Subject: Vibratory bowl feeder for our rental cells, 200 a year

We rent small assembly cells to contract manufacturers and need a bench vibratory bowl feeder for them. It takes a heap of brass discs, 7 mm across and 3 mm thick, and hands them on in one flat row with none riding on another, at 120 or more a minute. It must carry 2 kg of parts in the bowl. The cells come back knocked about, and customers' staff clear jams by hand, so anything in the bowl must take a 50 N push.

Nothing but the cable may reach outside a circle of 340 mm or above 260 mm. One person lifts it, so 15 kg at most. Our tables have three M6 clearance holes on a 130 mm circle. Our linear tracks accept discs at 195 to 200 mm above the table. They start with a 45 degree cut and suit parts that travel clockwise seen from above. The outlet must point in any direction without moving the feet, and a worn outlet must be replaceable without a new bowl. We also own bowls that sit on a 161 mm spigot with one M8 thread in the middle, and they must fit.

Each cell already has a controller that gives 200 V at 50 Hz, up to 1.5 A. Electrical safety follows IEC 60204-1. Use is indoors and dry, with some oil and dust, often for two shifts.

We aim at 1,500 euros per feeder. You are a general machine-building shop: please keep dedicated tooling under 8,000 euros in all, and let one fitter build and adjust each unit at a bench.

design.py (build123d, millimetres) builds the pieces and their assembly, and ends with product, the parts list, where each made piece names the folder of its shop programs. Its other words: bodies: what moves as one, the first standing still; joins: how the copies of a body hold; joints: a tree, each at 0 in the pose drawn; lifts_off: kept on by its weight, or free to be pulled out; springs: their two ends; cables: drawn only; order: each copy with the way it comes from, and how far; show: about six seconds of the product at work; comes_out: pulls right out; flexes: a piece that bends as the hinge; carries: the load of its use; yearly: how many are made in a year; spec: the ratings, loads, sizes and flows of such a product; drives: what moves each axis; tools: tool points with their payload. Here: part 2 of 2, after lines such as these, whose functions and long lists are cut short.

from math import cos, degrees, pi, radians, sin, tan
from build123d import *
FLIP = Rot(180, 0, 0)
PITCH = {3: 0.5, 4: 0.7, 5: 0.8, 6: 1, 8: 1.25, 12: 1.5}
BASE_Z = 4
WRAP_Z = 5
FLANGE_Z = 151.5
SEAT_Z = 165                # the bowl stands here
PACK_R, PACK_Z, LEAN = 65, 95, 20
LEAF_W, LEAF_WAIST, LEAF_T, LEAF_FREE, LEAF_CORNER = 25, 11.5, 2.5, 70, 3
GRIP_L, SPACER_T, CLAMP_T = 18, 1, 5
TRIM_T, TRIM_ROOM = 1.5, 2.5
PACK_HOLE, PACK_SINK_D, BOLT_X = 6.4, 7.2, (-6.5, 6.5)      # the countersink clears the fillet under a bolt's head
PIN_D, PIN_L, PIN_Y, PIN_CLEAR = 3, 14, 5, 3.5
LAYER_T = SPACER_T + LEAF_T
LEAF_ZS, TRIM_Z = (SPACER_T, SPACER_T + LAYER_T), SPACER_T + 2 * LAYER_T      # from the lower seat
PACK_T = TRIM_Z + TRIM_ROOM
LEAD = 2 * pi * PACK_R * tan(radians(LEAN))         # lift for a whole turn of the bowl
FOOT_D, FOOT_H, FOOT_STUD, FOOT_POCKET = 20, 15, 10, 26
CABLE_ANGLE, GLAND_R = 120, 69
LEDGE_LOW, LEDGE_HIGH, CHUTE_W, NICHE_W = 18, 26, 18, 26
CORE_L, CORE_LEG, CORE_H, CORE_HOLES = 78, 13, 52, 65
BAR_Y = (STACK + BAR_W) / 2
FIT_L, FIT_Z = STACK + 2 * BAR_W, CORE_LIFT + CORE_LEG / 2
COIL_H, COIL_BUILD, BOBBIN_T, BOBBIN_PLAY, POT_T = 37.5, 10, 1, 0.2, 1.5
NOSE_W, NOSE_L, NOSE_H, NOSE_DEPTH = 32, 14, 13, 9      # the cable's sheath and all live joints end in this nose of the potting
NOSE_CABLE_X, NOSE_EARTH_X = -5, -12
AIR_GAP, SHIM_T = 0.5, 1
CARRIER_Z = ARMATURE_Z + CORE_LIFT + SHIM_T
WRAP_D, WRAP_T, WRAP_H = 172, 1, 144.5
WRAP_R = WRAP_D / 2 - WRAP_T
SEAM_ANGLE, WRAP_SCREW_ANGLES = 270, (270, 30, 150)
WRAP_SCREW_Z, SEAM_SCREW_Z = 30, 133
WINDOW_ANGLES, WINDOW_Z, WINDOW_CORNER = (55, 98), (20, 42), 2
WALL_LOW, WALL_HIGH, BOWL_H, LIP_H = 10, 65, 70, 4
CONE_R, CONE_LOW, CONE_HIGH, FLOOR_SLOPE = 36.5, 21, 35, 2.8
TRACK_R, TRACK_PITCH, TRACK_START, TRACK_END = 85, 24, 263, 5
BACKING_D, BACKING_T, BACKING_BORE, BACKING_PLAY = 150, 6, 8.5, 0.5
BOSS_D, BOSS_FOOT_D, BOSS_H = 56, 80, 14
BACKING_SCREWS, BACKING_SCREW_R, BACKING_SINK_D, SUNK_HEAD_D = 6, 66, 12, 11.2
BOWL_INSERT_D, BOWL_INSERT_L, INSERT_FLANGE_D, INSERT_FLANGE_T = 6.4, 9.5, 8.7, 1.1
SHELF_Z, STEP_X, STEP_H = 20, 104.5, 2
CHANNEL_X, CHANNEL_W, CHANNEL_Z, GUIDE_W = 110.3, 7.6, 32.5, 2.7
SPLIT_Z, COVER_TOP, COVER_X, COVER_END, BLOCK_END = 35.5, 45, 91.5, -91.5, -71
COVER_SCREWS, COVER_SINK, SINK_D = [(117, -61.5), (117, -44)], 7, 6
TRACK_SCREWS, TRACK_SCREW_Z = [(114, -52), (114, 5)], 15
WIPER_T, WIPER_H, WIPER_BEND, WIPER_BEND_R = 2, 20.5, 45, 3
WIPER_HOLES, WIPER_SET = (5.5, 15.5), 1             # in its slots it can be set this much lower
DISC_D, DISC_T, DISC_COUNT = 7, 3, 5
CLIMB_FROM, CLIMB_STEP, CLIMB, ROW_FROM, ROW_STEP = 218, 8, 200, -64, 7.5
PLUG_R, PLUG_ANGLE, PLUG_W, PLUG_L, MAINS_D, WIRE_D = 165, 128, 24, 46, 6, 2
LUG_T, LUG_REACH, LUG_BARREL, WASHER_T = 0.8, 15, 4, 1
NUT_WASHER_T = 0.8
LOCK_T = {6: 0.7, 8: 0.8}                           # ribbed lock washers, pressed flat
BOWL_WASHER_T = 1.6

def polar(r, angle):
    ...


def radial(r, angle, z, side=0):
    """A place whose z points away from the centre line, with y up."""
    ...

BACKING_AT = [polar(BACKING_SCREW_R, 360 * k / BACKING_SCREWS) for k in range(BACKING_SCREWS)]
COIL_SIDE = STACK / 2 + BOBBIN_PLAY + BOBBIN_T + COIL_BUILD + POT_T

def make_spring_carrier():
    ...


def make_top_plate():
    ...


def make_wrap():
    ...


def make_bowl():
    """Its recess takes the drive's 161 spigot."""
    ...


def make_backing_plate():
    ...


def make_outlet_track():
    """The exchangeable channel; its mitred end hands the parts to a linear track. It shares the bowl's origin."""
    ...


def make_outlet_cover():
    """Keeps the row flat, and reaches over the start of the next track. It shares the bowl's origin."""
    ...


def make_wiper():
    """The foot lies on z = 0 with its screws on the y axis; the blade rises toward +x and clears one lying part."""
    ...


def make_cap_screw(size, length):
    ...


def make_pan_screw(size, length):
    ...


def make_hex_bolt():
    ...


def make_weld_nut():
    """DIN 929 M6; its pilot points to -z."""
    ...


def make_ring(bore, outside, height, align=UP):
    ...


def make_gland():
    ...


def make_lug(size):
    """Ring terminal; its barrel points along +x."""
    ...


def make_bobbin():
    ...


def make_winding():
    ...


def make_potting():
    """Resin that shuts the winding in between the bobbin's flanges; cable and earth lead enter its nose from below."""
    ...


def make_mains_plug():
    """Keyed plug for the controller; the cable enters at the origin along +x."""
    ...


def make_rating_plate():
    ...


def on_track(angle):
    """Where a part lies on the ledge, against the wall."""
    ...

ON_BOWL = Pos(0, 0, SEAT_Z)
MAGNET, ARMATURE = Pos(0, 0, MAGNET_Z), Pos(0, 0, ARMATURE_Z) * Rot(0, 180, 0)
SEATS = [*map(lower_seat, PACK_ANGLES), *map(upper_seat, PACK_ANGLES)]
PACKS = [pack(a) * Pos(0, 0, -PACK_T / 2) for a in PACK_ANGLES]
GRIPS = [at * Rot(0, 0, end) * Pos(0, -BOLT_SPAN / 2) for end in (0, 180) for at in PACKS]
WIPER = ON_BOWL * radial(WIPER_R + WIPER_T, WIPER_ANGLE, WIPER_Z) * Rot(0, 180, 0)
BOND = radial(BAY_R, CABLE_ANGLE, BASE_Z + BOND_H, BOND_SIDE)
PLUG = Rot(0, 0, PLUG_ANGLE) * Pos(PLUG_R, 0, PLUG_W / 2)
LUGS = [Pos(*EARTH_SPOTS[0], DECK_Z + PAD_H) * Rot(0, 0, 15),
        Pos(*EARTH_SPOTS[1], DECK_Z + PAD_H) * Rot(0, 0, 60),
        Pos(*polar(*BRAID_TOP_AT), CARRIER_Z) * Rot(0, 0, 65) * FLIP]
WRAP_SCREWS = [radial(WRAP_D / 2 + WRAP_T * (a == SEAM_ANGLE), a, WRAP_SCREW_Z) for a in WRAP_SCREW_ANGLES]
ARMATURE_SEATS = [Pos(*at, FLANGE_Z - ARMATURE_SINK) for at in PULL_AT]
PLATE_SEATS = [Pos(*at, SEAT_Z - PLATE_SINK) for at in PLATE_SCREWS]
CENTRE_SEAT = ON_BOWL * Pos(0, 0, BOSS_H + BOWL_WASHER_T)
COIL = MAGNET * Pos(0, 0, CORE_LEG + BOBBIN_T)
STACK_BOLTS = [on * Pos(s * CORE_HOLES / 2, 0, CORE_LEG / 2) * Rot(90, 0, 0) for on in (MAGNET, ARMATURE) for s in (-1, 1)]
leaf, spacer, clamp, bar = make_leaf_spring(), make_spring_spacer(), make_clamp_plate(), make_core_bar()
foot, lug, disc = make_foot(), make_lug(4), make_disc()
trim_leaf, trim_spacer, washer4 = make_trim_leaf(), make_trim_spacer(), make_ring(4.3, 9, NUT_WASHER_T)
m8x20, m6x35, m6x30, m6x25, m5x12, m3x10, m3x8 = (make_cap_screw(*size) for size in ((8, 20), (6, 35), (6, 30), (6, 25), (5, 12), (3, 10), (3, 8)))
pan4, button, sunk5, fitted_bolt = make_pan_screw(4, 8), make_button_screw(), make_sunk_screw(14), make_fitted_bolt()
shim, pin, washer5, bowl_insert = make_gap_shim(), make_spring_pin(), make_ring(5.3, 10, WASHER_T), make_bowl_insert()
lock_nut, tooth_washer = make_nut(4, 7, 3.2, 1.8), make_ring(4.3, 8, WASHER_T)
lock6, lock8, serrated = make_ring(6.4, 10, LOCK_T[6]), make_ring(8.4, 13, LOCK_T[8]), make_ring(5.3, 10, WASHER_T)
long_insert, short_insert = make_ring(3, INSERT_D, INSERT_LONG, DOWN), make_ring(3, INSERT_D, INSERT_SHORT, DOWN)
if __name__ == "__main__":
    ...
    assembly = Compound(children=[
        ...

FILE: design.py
        *[at * Pos(0, 0, FIT_L / 2) * washer5 for at in STACK_BOLTS],  # Stack washer
        *[at * Pos(0, 0, FIT_L / 2 + WASHER_T) * fitted_bolt for at in STACK_BOLTS],  # Stack bolt
        *[at * FLIP * Pos(0, 0, FIT_L / 2) * washer4 for at in STACK_BOLTS],  # Nut washer
        *[at * FLIP * Pos(0, 0, FIT_L / 2 + NUT_WASHER_T) * lock_nut for at in STACK_BOLTS],  # Stack nut
        MAGNET * Pos(0, 0, CORE_LEG) * make_bobbin(),  # Bobbin-1
        COIL * make_winding(),  # Winding-1
        COIL * make_potting(),  # Potting-1
        *[at * Pos(0, 0, z) * leaf for z in LEAF_ZS for at in PACKS],  # Leaf spring
        *[grip * Pos(0, 0, k * LAYER_T) * spacer for k in range(3) for grip in GRIPS],  # Spring spacer
        *[at * Pos(0, 0, TRIM_Z) * trim_leaf for at in PACKS],  # Trim leaf
        *[grip * Pos(0, 0, TRIM_Z + TRIM_T) * trim_spacer for grip in GRIPS],  # Trim spacer
        *[seat * Pos(0, 0, PACK_T) * clamp for seat in SEATS],  # Clamp plate
        *[seat * Pos(0, -PIN_Y, 0) * pin for seat in SEATS],  # Pack pin
        *[seat * Pos(x, 0, PACK_T + CLAMP_T) * m6x30 for seat in SEATS for x in BOLT_X],  # Spring bolt
        *[Rot(0, 0, a) * Pos(0, BAR_Y, CARRIER_Z - SHIM_T) * shim for a in (0, 180)],  # Gap shim
        Pos(0, 0, FLANGE_Z) * make_spring_carrier(),  # Spring carrier-1
        *[at * Pos(0, 0, LOCK_T[6]) * m6x25 for at in ARMATURE_SEATS],  # Armature screw
        Pos(0, 0, FLANGE_Z) * make_top_plate(),  # Top plate-1
        *[at * lock8 for at in (*PLATE_SEATS, CENTRE_SEAT)],  # Lock washer M8
        *[at * Pos(0, 0, LOCK_T[8]) * m8x20 for at in PLATE_SEATS],  # Plate screw
        Pos(0, 0, WRAP_Z) * make_wrap(),  # Wrap-1
        *[at * serrated for at in WRAP_SCREWS],  # Wrap washer
        *[at * Pos(0, 0, WASHER_T) * m5x12 for at in WRAP_SCREWS],  # Wrap screw
        radial(WRAP_D / 2 + WRAP_T, SEAM_ANGLE, SEAM_SCREW_Z) * make_pan_screw(6, 8),  # Seam screw-1
        radial(WRAP_R - 0.18, SEAM_ANGLE, SEAM_SCREW_Z) * FLIP * make_weld_nut(),  # Seam nut-1
        Rot(0, 0, WINDOW_ANGLES[0] + 4) * Pos(0, 0, sum(WINDOW_Z) / 2) * make_rating_plate(),  # Rating plate-1
        Rot(0, 0, CABLE_ANGLE) * Pos(GLAND_R, 0, BASE_Z + LEDGE_HIGH) * make_gland(),  # Cable gland-1
        *[at * tooth_washer for at in LUGS],  # Toothed washer
        *[at * Pos(0, 0, WASHER_T) * lug for at in LUGS],  # Earth lug
        *[at * Pos(0, 0, WASHER_T + LUG_T) * pan4 for at in LUGS],  # Earth screw
        *[BOND * Pos(0, 0, z) * serrated for z in (0, WASHER_T + LUG_T)],  # Bonding washer
        BOND * Pos(0, 0, WASHER_T) * Rot(0, 0, 190) * make_lug(5),  # Bonding lug-1
        BOND * Pos(0, 0, 2 * WASHER_T + LUG_T) * make_hex_bolt(),  # Bonding screw-1
        PLUG * make_mains_plug(),  # Mains plug-1
        ON_BOWL * make_bowl(),  # Bowl-1
        *[ON_BOWL * Pos(*at, BACKING_T) * FLIP * bowl_insert for at in BACKING_AT],  # Bowl insert
        ON_BOWL * make_backing_plate(),  # Backing plate-1
        *[ON_BOWL * Pos(*at, (BACKING_SINK_D - SUNK_HEAD_D) / 2) * FLIP * sunk5 for at in BACKING_AT],  # Backing screw
        ON_BOWL * Pos(0, 0, BOSS_H) * make_ring(8.4, 15, BOWL_WASHER_T),  # Bowl washer-1
        CENTRE_SEAT * Pos(0, 0, LOCK_T[8]) * make_cap_screw(8, 35),  # Bowl screw-1
        ON_BOWL * make_outlet_track(),  # Outlet track-1
        ON_BOWL * make_outlet_cover(),  # Outlet cover-1
        *[ON_BOWL * Pos(*at, SPLIT_Z) * long_insert for at in COVER_SCREWS],  # Outlet insert
        *[ON_BOWL * Pos(*at, SHELF_Z) * FLIP * long_insert for at in TRACK_SCREWS],  # Outlet insert
        *[ON_BOWL * Pos(*at, COVER_TOP - COVER_SINK) * m3x8 for at in COVER_SCREWS],  # Cover screw
        *[ON_BOWL * Pos(*at, TRACK_SCREW_Z) * FLIP * m3x10 for at in TRACK_SCREWS],  # Track screw
        WIPER * make_wiper(),  # Wiper-1
        *[WIPER * Pos(0, h, 0) * short_insert for h in WIPER_HOLES],  # Wiper insert
        *[WIPER * Pos(0, h, WIPER_T) * button for h in WIPER_HOLES],  # Wiper screw
        *[ON_BOWL * on_track(CLIMB_FROM + CLIMB_STEP * k) * disc for k in range(DISC_COUNT)],  # Disc
        *[ON_BOWL * Pos(CHANNEL_X - CHANNEL_W / 2, ROW_FROM + ROW_STEP * k, CHANNEL_Z) * disc for k in range(DISC_COUNT)],  # Disc
    ])


def copies(name, first, last=None):
    """Name-1 to Name-first, or Name-first to Name-last."""
    return [f"{name}-{k}" for k in (range(first, last + 1) if last else range(1, first + 1))]


def point(place, x=0, y=0, z=0):
    return [round(v, 2) for v in (place * Pos(x, y, z)).position]


def way(place, x=0, y=0, z=1):
    return [round(v, 4) for v in (place * Pos(x, y, z)).position - place.position]


def put(names, direction, travel):
    return {"put": [names] if isinstance(names, str) else names, "from": list(direction), "travel": travel}


def made(folder, material, finish):
    return {"folder": folder, "material": material, "finish": finish}


def unit(name, material, finish, grams, **more):
    return {"bought": name, "material": material, "finish": finish, "grams": grams, **more}


def stack_steps(core, n):
    """A core is laid on its first bar, covered with the second and bolted, with both bars' seats against a flat stop; n counts the two cores from 0."""
    pair = (2 * n + 1, 2 * n + 2)
    return [{"put": [f"Core bar-{pair[0]}"]}, put(core, (0, 1, 0), 10), put(f"Core bar-{pair[1]}", (0, 1, 0), 10),
            put(copies("Stack washer", *pair), (0, -1, 0), 10), put(copies("Stack bolt", *pair), (0, -1, 0), 75),
            put(copies("Nut washer", *pair), (0, 1, 0), 10), put(copies("Stack nut", *pair), (0, 1, 0), 10)]


def clamp_steps(k):
    return [put(f"Clamp plate-{k + 1}", way(SEATS[k]), 15), put(copies("Spring bolt", 2 * k + 1, 2 * k + 2), way(SEATS[k]), 45)]


def pack_steps(k):
    """Pack k is stacked flat in a nest and pinned at both ends; with its trim leaf laid on, it goes onto its lower seat as one."""
    up, down = way(SEATS[k]), way(SEATS[k + 3])

    def ends(name, layer=0):
        return [f"{name}-{6 * layer + k + end}" for end in (1, 4)]

    return [{"group": f"pack {k + 1}", "steps": [
                {"put": [f"Leaf spring-{k + 1}"]}, put(ends("Spring spacer"), down, 15), put(ends("Spring spacer", 1), up, 15),
                put(f"Leaf spring-{k + 4}", up, 15), put(ends("Spring spacer", 2), up, 15), put(ends("Pack pin"), up, 20),
                put(f"Trim leaf-{k + 1}", up, 15), put(ends("Trim spacer"), up, 15)]},
            put(f"@pack {k + 1}", up, 45), *clamp_steps(k)]


def lug_steps(k):
    return [put(f"{name}-{k + 1}", way(LUGS[k]), 25) for name in ("Toothed washer", "Earth lug", "Earth screw")]


ABOVE, BELOW, BLACK = (0, 0, 1), (0, 0, -1), "#2b2b2b plastic"
VIBRATOR = "vibrator magnet (AC solenoid actuator) EI 78 with armature, holes 5 H7, 200 V 50 Hz 1.2 A, 700 N peak, potted with its cable and thermal fuse"
STROKES = 30
LEAF_MIDDLES = [*(z + LEAF_T / 2 for z in LEAF_ZS), TRIM_Z + TRIM_T / 2]
ENTRY = Rot(0, 0, CABLE_ANGLE) * Pos(GLAND_R, 0, 0)
GLAND_TOP = BASE_Z + LEDGE_HIGH + 22
NOSE = COIL * Pos(0, COIL_SIDE + NOSE_L / 2, COIL_H - 2 * BOBBIN_T - NOSE_H)
BARREL = (LUG_REACH, 0, WASHER_T + LUG_BARREL / 2 + 0.1)

product = {
    "name": "Vibratory bowl feeder",
    "yearly": 200,
    "pieces": {
        "Base": made("base", "cast iron", "#6f9f86 paint"),
        "Spring carrier": made("spring_carrier", "aluminium A356", "aluminium"),
        "Top plate": made("top_plate", "aluminium 6061-T6", "aluminium"),
        "Leaf spring": made("leaf_spring", "spring steel", "blackened steel"),
        "Trim leaf": made("trim_leaf", "spring steel", "blackened steel"),
        "Spring spacer": made("spring_spacer", "spring steel", "blackened steel"),
        "Trim spacer": made("trim_spacer", "spring steel", "blackened steel"),
        "Clamp plate": made("clamp_plate", "steel C45", "blackened steel"),
        "Core bar": made("core_bar", "steel C45", "blackened steel"),
        "Gap shim": made("gap_shim", "stainless steel 304", "stainless steel"),
        "Wrap": made("wrap", "stainless steel 304", "polished stainless steel"),
        "Bowl": made("bowl", "PA12", BLACK),
        "Outlet track": made("outlet_track", "PA12", BLACK),
        "Outlet cover": made("outlet_cover", "PA12", BLACK),
        "Wiper": made("wiper", "stainless steel 420", "stainless steel"),
        "Backing plate": made("backing_plate", "aluminium 6061-T6", "aluminium"),
        "Magnet core": unit(VIBRATOR, "electrical steel M400-50A", "dark grey paint", 800),
        "Bobbin": unit(VIBRATOR, "PA6-GF30 V0", "black plastic", 13),
        "Winding": unit(VIBRATOR, "copper", "copper", 290),      # 800 turns of 0.56 mm wire: 0.7 A, and 700 N peak with a third lost to leakage
        "Potting": unit(VIBRATOR, "resin", "black plastic", 28),
        "Armature": unit(VIBRATOR, "electrical steel M400-50A", "dark grey paint", 265),
        "Disc": unit("fed part: disc 7 x 3", "brass C360", "brass", 1, prop=True),
        "Rubber foot": unit("rubber buffer 20 x 15, stud M6 x 10 and thread M6, 55 Shore A", "rubber NR", "black rubber", 15,
                            threads=[{"male": True, "d": 6, "pitch": 1, "from": [0, 0, FOOT_H], "to": [0, 0, FOOT_H + FOOT_STUD]},
                                     {"male": False, "d": 6, "pitch": 1, "from": [0, 0, 0], "to": [0, 0, 6]}]),
        "Rating plate": unit("self-adhesive aluminium foil label 52 x 16", "aluminium 1050-H14", "aluminium", 0.4),
        "Cable gland": {"bought": "GLAND M12", "finish": "black plastic"},
        "Mains plug": unit("keyed cable plug, 2 poles and earth, 250 V 10 A", "PA6-GF30 V0", "grey plastic", 35),
        "Earth lug": unit("ring terminal M4", "copper", "tin", 1),
        "Bonding lug": unit("ring terminal M5", "copper", "tin", 1.2),
        "Toothed washer": unit("toothed lock washer DIN 6798 A 4.3", "spring steel", "zinc steel", 0.2),
        "Wrap washer": unit("toothed lock washer DIN 6798 A 5.3", "stainless spring steel 301", "stainless steel", 0.3),      # these also earth the wrap
        "Bonding washer": unit("toothed lock washer DIN 6798 A 5.3, bronze", "phosphor bronze", "brass", 0.3),
        "Lock washer M6": unit("ribbed lock washer S 6, 6.4 x 10 x 0.7", "spring steel", "blackened steel", 0.25),
        "Lock washer M8": unit("ribbed lock washer S 8, 8.4 x 13 x 0.8", "spring steel", "blackened steel", 0.5),
        "Bowl washer": unit("plain washer ISO 7092, 8.4 x 15 x 1.6, 300 HV", "steel C45", "blackened steel", 1.5),
        "Stack washer": {"bought": "ISO7089 M5"},
        "Nut washer": {"bought": "ISO7089 M4"},
        # Against the shaking, the spring bolts, the feet, and all other screws that have no lock washer or lock nut go in with a locking patch.
        "Bonding screw": {"bought": "ISO4017 M5x10", "finish": "brass"},
        "Earth screw": {"bought": "ISO7045 M4x8"},
        "Pull screw": {"bought": "ISO4762 M6x35"},
        "Stack bolt": unit("shoulder screw 5 x 60 with M4 end, after ISO 7379, class 12.9", "alloy steel 42CrMo4", "blackened steel", 12,
                           threads=[{"male": True, "d": 4, "pitch": PITCH[4], "from": [0, 0, -FIT_L], "to": [0, 0, -FIT_L - 8]}]),
        "Stack nut": {"bought": "ISO10511 M4"},      # 2 N m
        "Pack pin": unit("slotted spring pin ISO 8752 3 x 14", "spring steel", "blackened steel", 0.5),
        "Spring bolt": {"bought": "ISO4762 M6x30", "finish": "blackened steel"},      # class 12.9, 15 N m
        "Armature screw": {"bought": "ISO4762 M6x25"},
        "Plate screw": {"bought": "ISO4762 M8x20"},
        "Wrap screw": {"bought": "ISO4762 M5x12", "finish": "stainless steel"},
        "Seam screw": {"bought": "ISO7045 M6x8", "finish": "stainless steel"},
        "Seam nut": unit("hexagon weld nut DIN 929 M6", "stainless steel 304", "stainless steel", 3.2,
                         threads=[{"male": False, "d": 6, "pitch": 1, "from": [0, 0, -0.75], "to": [0, 0, 5]}]),
        "Bowl screw": {"bought": "ISO4762 M8x35", "finish": "blackened steel"},      # class 8.8, 20 N m
        "Backing screw": {"bought": "ISO10642 M5x14", "finish": "stainless steel"},      # 3 N m
        "Bowl insert": unit("flanged heat-set insert M5 x 9.5, flange 8.7 x 1.1, knurl 7.1 for a 6.4 hole", "brass C360", "brass", 1.3,
                            threads=[{"male": False, "d": 5, "pitch": PITCH[5], "from": [0, 0, 0], "to": [0, 0, -BOWL_INSERT_L]}]),
        "Outlet insert": {"bought": "INSERT M3x6"},
        "Wiper insert": {"bought": "INSERT M3x4"},
        # The M3 screws clamp nylon, and get 0.25 N m only
        "Cover screw": {"bought": "ISO4762 M3x8", "finish": "blackened steel"},
        "Track screw": {"bought": "ISO4762 M3x10", "finish": "stainless steel"},
        "Wiper screw": {"bought": "ISO7380 M3x6", "finish": "stainless steel"},
    },
    "bodies": {
        "base": ["Base-1"],
        "bowl": ["Spring carrier-1", "Top plate-1", "Bowl-1", "Backing plate-1", "Bowl washer-1", "Bowl screw-1", "Outlet track-1", "Outlet cover-1", "Wiper-1",
                 *copies("Bowl insert", BACKING_SCREWS), *copies("Backing screw", BACKING_SCREWS), *copies("Gap shim", 2), *copies("Stack washer", 3, 4),
                 "Toothed washer-3", "Earth lug-3", "Earth screw-3", "Armature-1", *copies("Core bar", 3, 4),
                 *copies("Stack bolt", 3, 4), *copies("Nut washer", 3, 4), *copies("Stack nut", 3, 4), *copies("Armature screw", 4), *copies("Plate screw", 3),
                 *copies("Lock washer M6", 5, 8), *copies("Lock washer M8", 4),
                 *copies("Spring spacer", 4, 6), *copies("Spring spacer", 10, 12), *copies("Spring spacer", 16, 18), *copies("Trim spacer", 4, 6),
                 *copies("Clamp plate", 4, 6), *copies("Pack pin", 4, 6), *copies("Spring bolt", 7, 12),
                 *copies("Outlet insert", 4), *copies("Cover screw", 2), *copies("Track screw", 2), *copies("Wiper insert", 2), *copies("Wiper screw", 2)],
        "climbing parts": copies("Disc", DISC_COUNT),
        "leaving parts": copies("Disc", DISC_COUNT + 1, 2 * DISC_COUNT),
    },
    "joins": [
        ["Bobbin-1", "Magnet core-1", "glue"],      # by the magnet's resin
        ["Rating plate-1", "Base-1", "glue"],
        # The spring pins, 3.3 across when free, close up in the main leaves and their spacers
        *[[f"Pack pin-{k}", f"Spring spacer-{k + n}", "press"] for k in range(1, 7) for n in (0, 6, 12)],
        *[[f"Pack pin-{k}", f"Leaf spring-{k + n}", "press"] for k in range(1, 4) for n in (0, 3)],
        # The nut stays on the wrap when its seam is opened
        ["Seam nut-1", "Wrap-1", "weld"],
        # The knurled inserts are melted in, not pressed cold
        *[[name, "Outlet track-1", "press"] for name in copies("Outlet insert", 4)],
        *[[name, "Bowl-1", "press"] for name in copies("Wiper insert", 2) + copies("Bowl insert", BACKING_SCREWS)],
    ],
    # The leaning leaves make twist and lift one left-handed screw motion: the bowl rises as it turns clockwise.
    # From about 180 V to the full 200 V it works at 0.18 to 0.23 degrees each way, which is 0.45 to 0.6 mm peak to peak at the rim
    # and feeds at 25 to 140 mm a second; the range is what the air gap allows, whose poles meet at 1.2 degrees anticlockwise.
    "joints": [{"name": "twist", "type": "screw", "on": "base", "moves": "bowl", "at": [0, 0, PACK_Z], "axis": [0, 0, 1], "pitch": -LEAD,
                "range": [-1.1, 1.1], "flexes": "Leaf spring-1"},
               {"name": "parts climb", "type": "screw", "on": "bowl", "moves": "climbing parts", "at": [0, 0, SEAT_Z], "axis": [0, 0, 1], "pitch": -TRACK_PITCH,
                "range": [-CLIMB, 0], "lifts_off": True},
               {"name": "parts leave", "type": "slide", "on": "bowl", "moves": "leaving parts", "at": [CHANNEL_X - CHANNEL_W / 2, 0, SEAT_Z + CHANNEL_Z], "axis": [0, -1, 0],
                "range": [0, 50], "comes_out": True}],
    "springs": [{"copy": name, "from": ["base", point(at, 0, -LEAF_FREE / 2, z)], "to": ["bowl", point(at, 0, LEAF_FREE / 2, z)]}
                for name, (z, at) in zip(copies("Leaf spring", 6) + copies("Trim leaf", 3), [(z, at) for z in LEAF_MIDDLES for at in PACKS])],
    # 350 N mean and 700 N peak across the gap, times LEAD / 2 pi
    "drives": [{"joint": "twist", "by": ["Magnet core-1", "Armature-1"], "rated": 8, "peak": 16, "speed": 150}],
    # 2 kg is the fill that the drive carries. The selector needs the heap below it: about 0.2 litres at a time, topped up by a hopper
    "tools": [{"on": "Bowl-1", "at": [0, 0, SEAT_Z + CONE_HIGH], "payload_kg": 2}],
    # Supply: one rail, 200 V 50 Hz at 1.2 A at most, from the separate controller, which holds fuse, switch and run input;
    # the cell's stop button cuts that controller. Mains plug - 3 x 0.75 cable - gland, which grips it - magnet. The sheath runs unbroken
    # into the potting, where live and neutral join the winding, so that no terminal lies open under the wrap.
    # The earth core comes out of the potting again and has its own screw on the base; the braid carries earth past the springs.
    "cables": [
        {"d": MAINS_D, "finish": "grey rubber", "through": [
            ["base", point(PLUG), way(PLUG, -1, 0, 0)], ["base", point(ENTRY, 45, 4, 3.5), way(ENTRY, -1, -0.15, 0)],
            ["base", point(ENTRY, 20, 0, 3.5), way(ENTRY, -1, 0, 0)], ["base", point(ENTRY, z=23), ABOVE], ["base", point(ENTRY, z=GLAND_TOP), ABOVE],
            ["base", point(NOSE, NOSE_CABLE_X), ABOVE], ["base", point(NOSE, NOSE_CABLE_X, 0, NOSE_DEPTH), ABOVE]]},
        {"d": WIRE_D, "finish": "#8fb82a plastic", "through": [
            ["base", point(NOSE, NOSE_EARTH_X, 0, NOSE_DEPTH), BELOW], ["base", point(NOSE, NOSE_EARTH_X), BELOW],
            ["base", point(NOSE, NOSE_EARTH_X - 4, -1, -22), (-0.3, 0.1, -1)], ["base", point(LUGS[0], LUG_REACH + 11, 0, 14), BELOW],
            ["base", point(LUGS[0], *BARREL), way(LUGS[0], -1, 0, 0)]]},
        {"d": 2.5, "finish": "tin", "through": [
            ["base", point(LUGS[1], *BARREL), way(LUGS[1], 1, 0, 0)], ["base", point(ENTRY, 11, 7, 58), ABOVE],
            ["base", [*polar(75, 143), 108], ABOVE], ["bowl", point(LUGS[2], *BARREL), way(LUGS[2], -1, 0, 0)]]},
    ],
    "order": [
        {"put": ["Base-1"]},
        put(copies("Rubber foot", 3), BELOW, 25),
        put("Cable gland-1", ABOVE, 40),
        *lug_steps(1),
        *[put(name, way(BOND), 25) for name in ("Bonding washer-1", "Bonding lug-1", "Bonding washer-2", "Bonding screw-1")],
        {"group": "magnet", "steps": stack_steps(["Magnet core-1", "Bobbin-1", "Winding-1", "Potting-1"], 0)},
        put("@magnet", ABOVE, 20), put(copies("Lock washer M6", 4), BELOW, 45), put(copies("Pull screw", 4), BELOW, 75), *lug_steps(0),
        *[step for k in range(3) for step in pack_steps(k)],
        {"group": "armature", "steps": stack_steps("Armature-1", 1)},
        {"group": "carrier", "steps": [{"put": ["Spring carrier-1"]}, put(copies("Gap shim", 2), BELOW, 20), put("@armature", BELOW, 20),
                                       put(copies("Lock washer M6", 5, 8), ABOVE, 15), put(copies("Armature screw", 4), ABOVE, 35), *lug_steps(2)]},
        put("@carrier", ABOVE, 45),      # its own weight lays it on the packs
        *[step for k in range(3, 6) for step in clamp_steps(k)],      # a test run with top plate and bowl follows, to choose the trim leaves
        {"group": "wrap", "steps": [{"put": ["Wrap-1"]}, put("Seam nut-1", (0, 1, 0), 15)]},
        put("@wrap", ABOVE, 155),      # with its seam open; the seam is closed last
        *[put(f"{name}-{k + 1}", way(WRAP_SCREWS[k]), 20) for k in (1, 2, 0) for name in ("Wrap washer", "Wrap screw")],
        put("Seam screw-1", (0, -1, 0), 15),
        put("Rating plate-1", (*polar(1, sum(WINDOW_ANGLES) / 2), 0), 15),
        put("Top plate-1", ABOVE, 20), put(copies("Lock washer M8", 3), ABOVE, 15), put(copies("Plate screw", 3), ABOVE, 35),
        {"group": "outlet", "steps": [{"put": ["Outlet track-1"]}, put(copies("Outlet insert", 2), ABOVE, 15), put(copies("Outlet insert", 3, 4), BELOW, 15),
                                      put("Outlet cover-1", ABOVE, 15), put(copies("Cover screw", 2), ABOVE, 20)]},
        {"group": "bowl", "steps": [{"put": ["Bowl-1"]}, put(copies("Wiper insert", 2), way(WIPER), 15), put("Wiper-1", way(WIPER), 15),
                                    put(copies("Wiper screw", 2), way(WIPER), 15), put("@outlet", (1, 0, 0), 45), put(copies("Track screw", 2), BELOW, 30),
                                    put(copies("Bowl insert", BACKING_SCREWS), BELOW, 25), put("Backing plate-1", BELOW, 25),
                                    put(copies("Backing screw", BACKING_SCREWS), BELOW, 25)]},
        put("@bowl", ABOVE, 20), put("Bowl washer-1", ABOVE, 60), put("Lock washer M8-4", ABOVE, 60), put("Bowl screw-1", ABOVE, 90),
        put(copies("Disc", DISC_COUNT), (0.1, 0.15, 1), 70), *[put(name, (0, -1, 0), 65) for name in copies("Disc", DISC_COUNT + 1, 2 * DISC_COUNT)[::-1]],
        put("Mains plug-1", way(PLUG, 1, 0, 0), 20),
    ],
    "show": [{"move": {"twist": (-1) ** k * (k < STROKES), "parts climb": -CLIMB * k / STROKES, "parts leave": 14 * k / STROKES}, "seconds": 0.2}
             for k in range(1, STROKES + 1)],
    "carries": [{"on": ["Bowl-1"], "newtons": 20}],
    "spec": {"grams": 12300,
             "size": [None, None, SEAT_Z + BOWL_H], "volts": 200, "watts": 25, "mates": [["Top plate-1", "M8"]],
             "loads": [{"on": "Armature-1", "newtons": 700, "way": BELOW},      # the magnet's peak, and a hand on the wiper
                       {"on": "Wiper-1", "newtons": 50, "way": way(WIPER * Rot(0, -WIPER_BEND, 0), 0, 0, -1)}]},
}
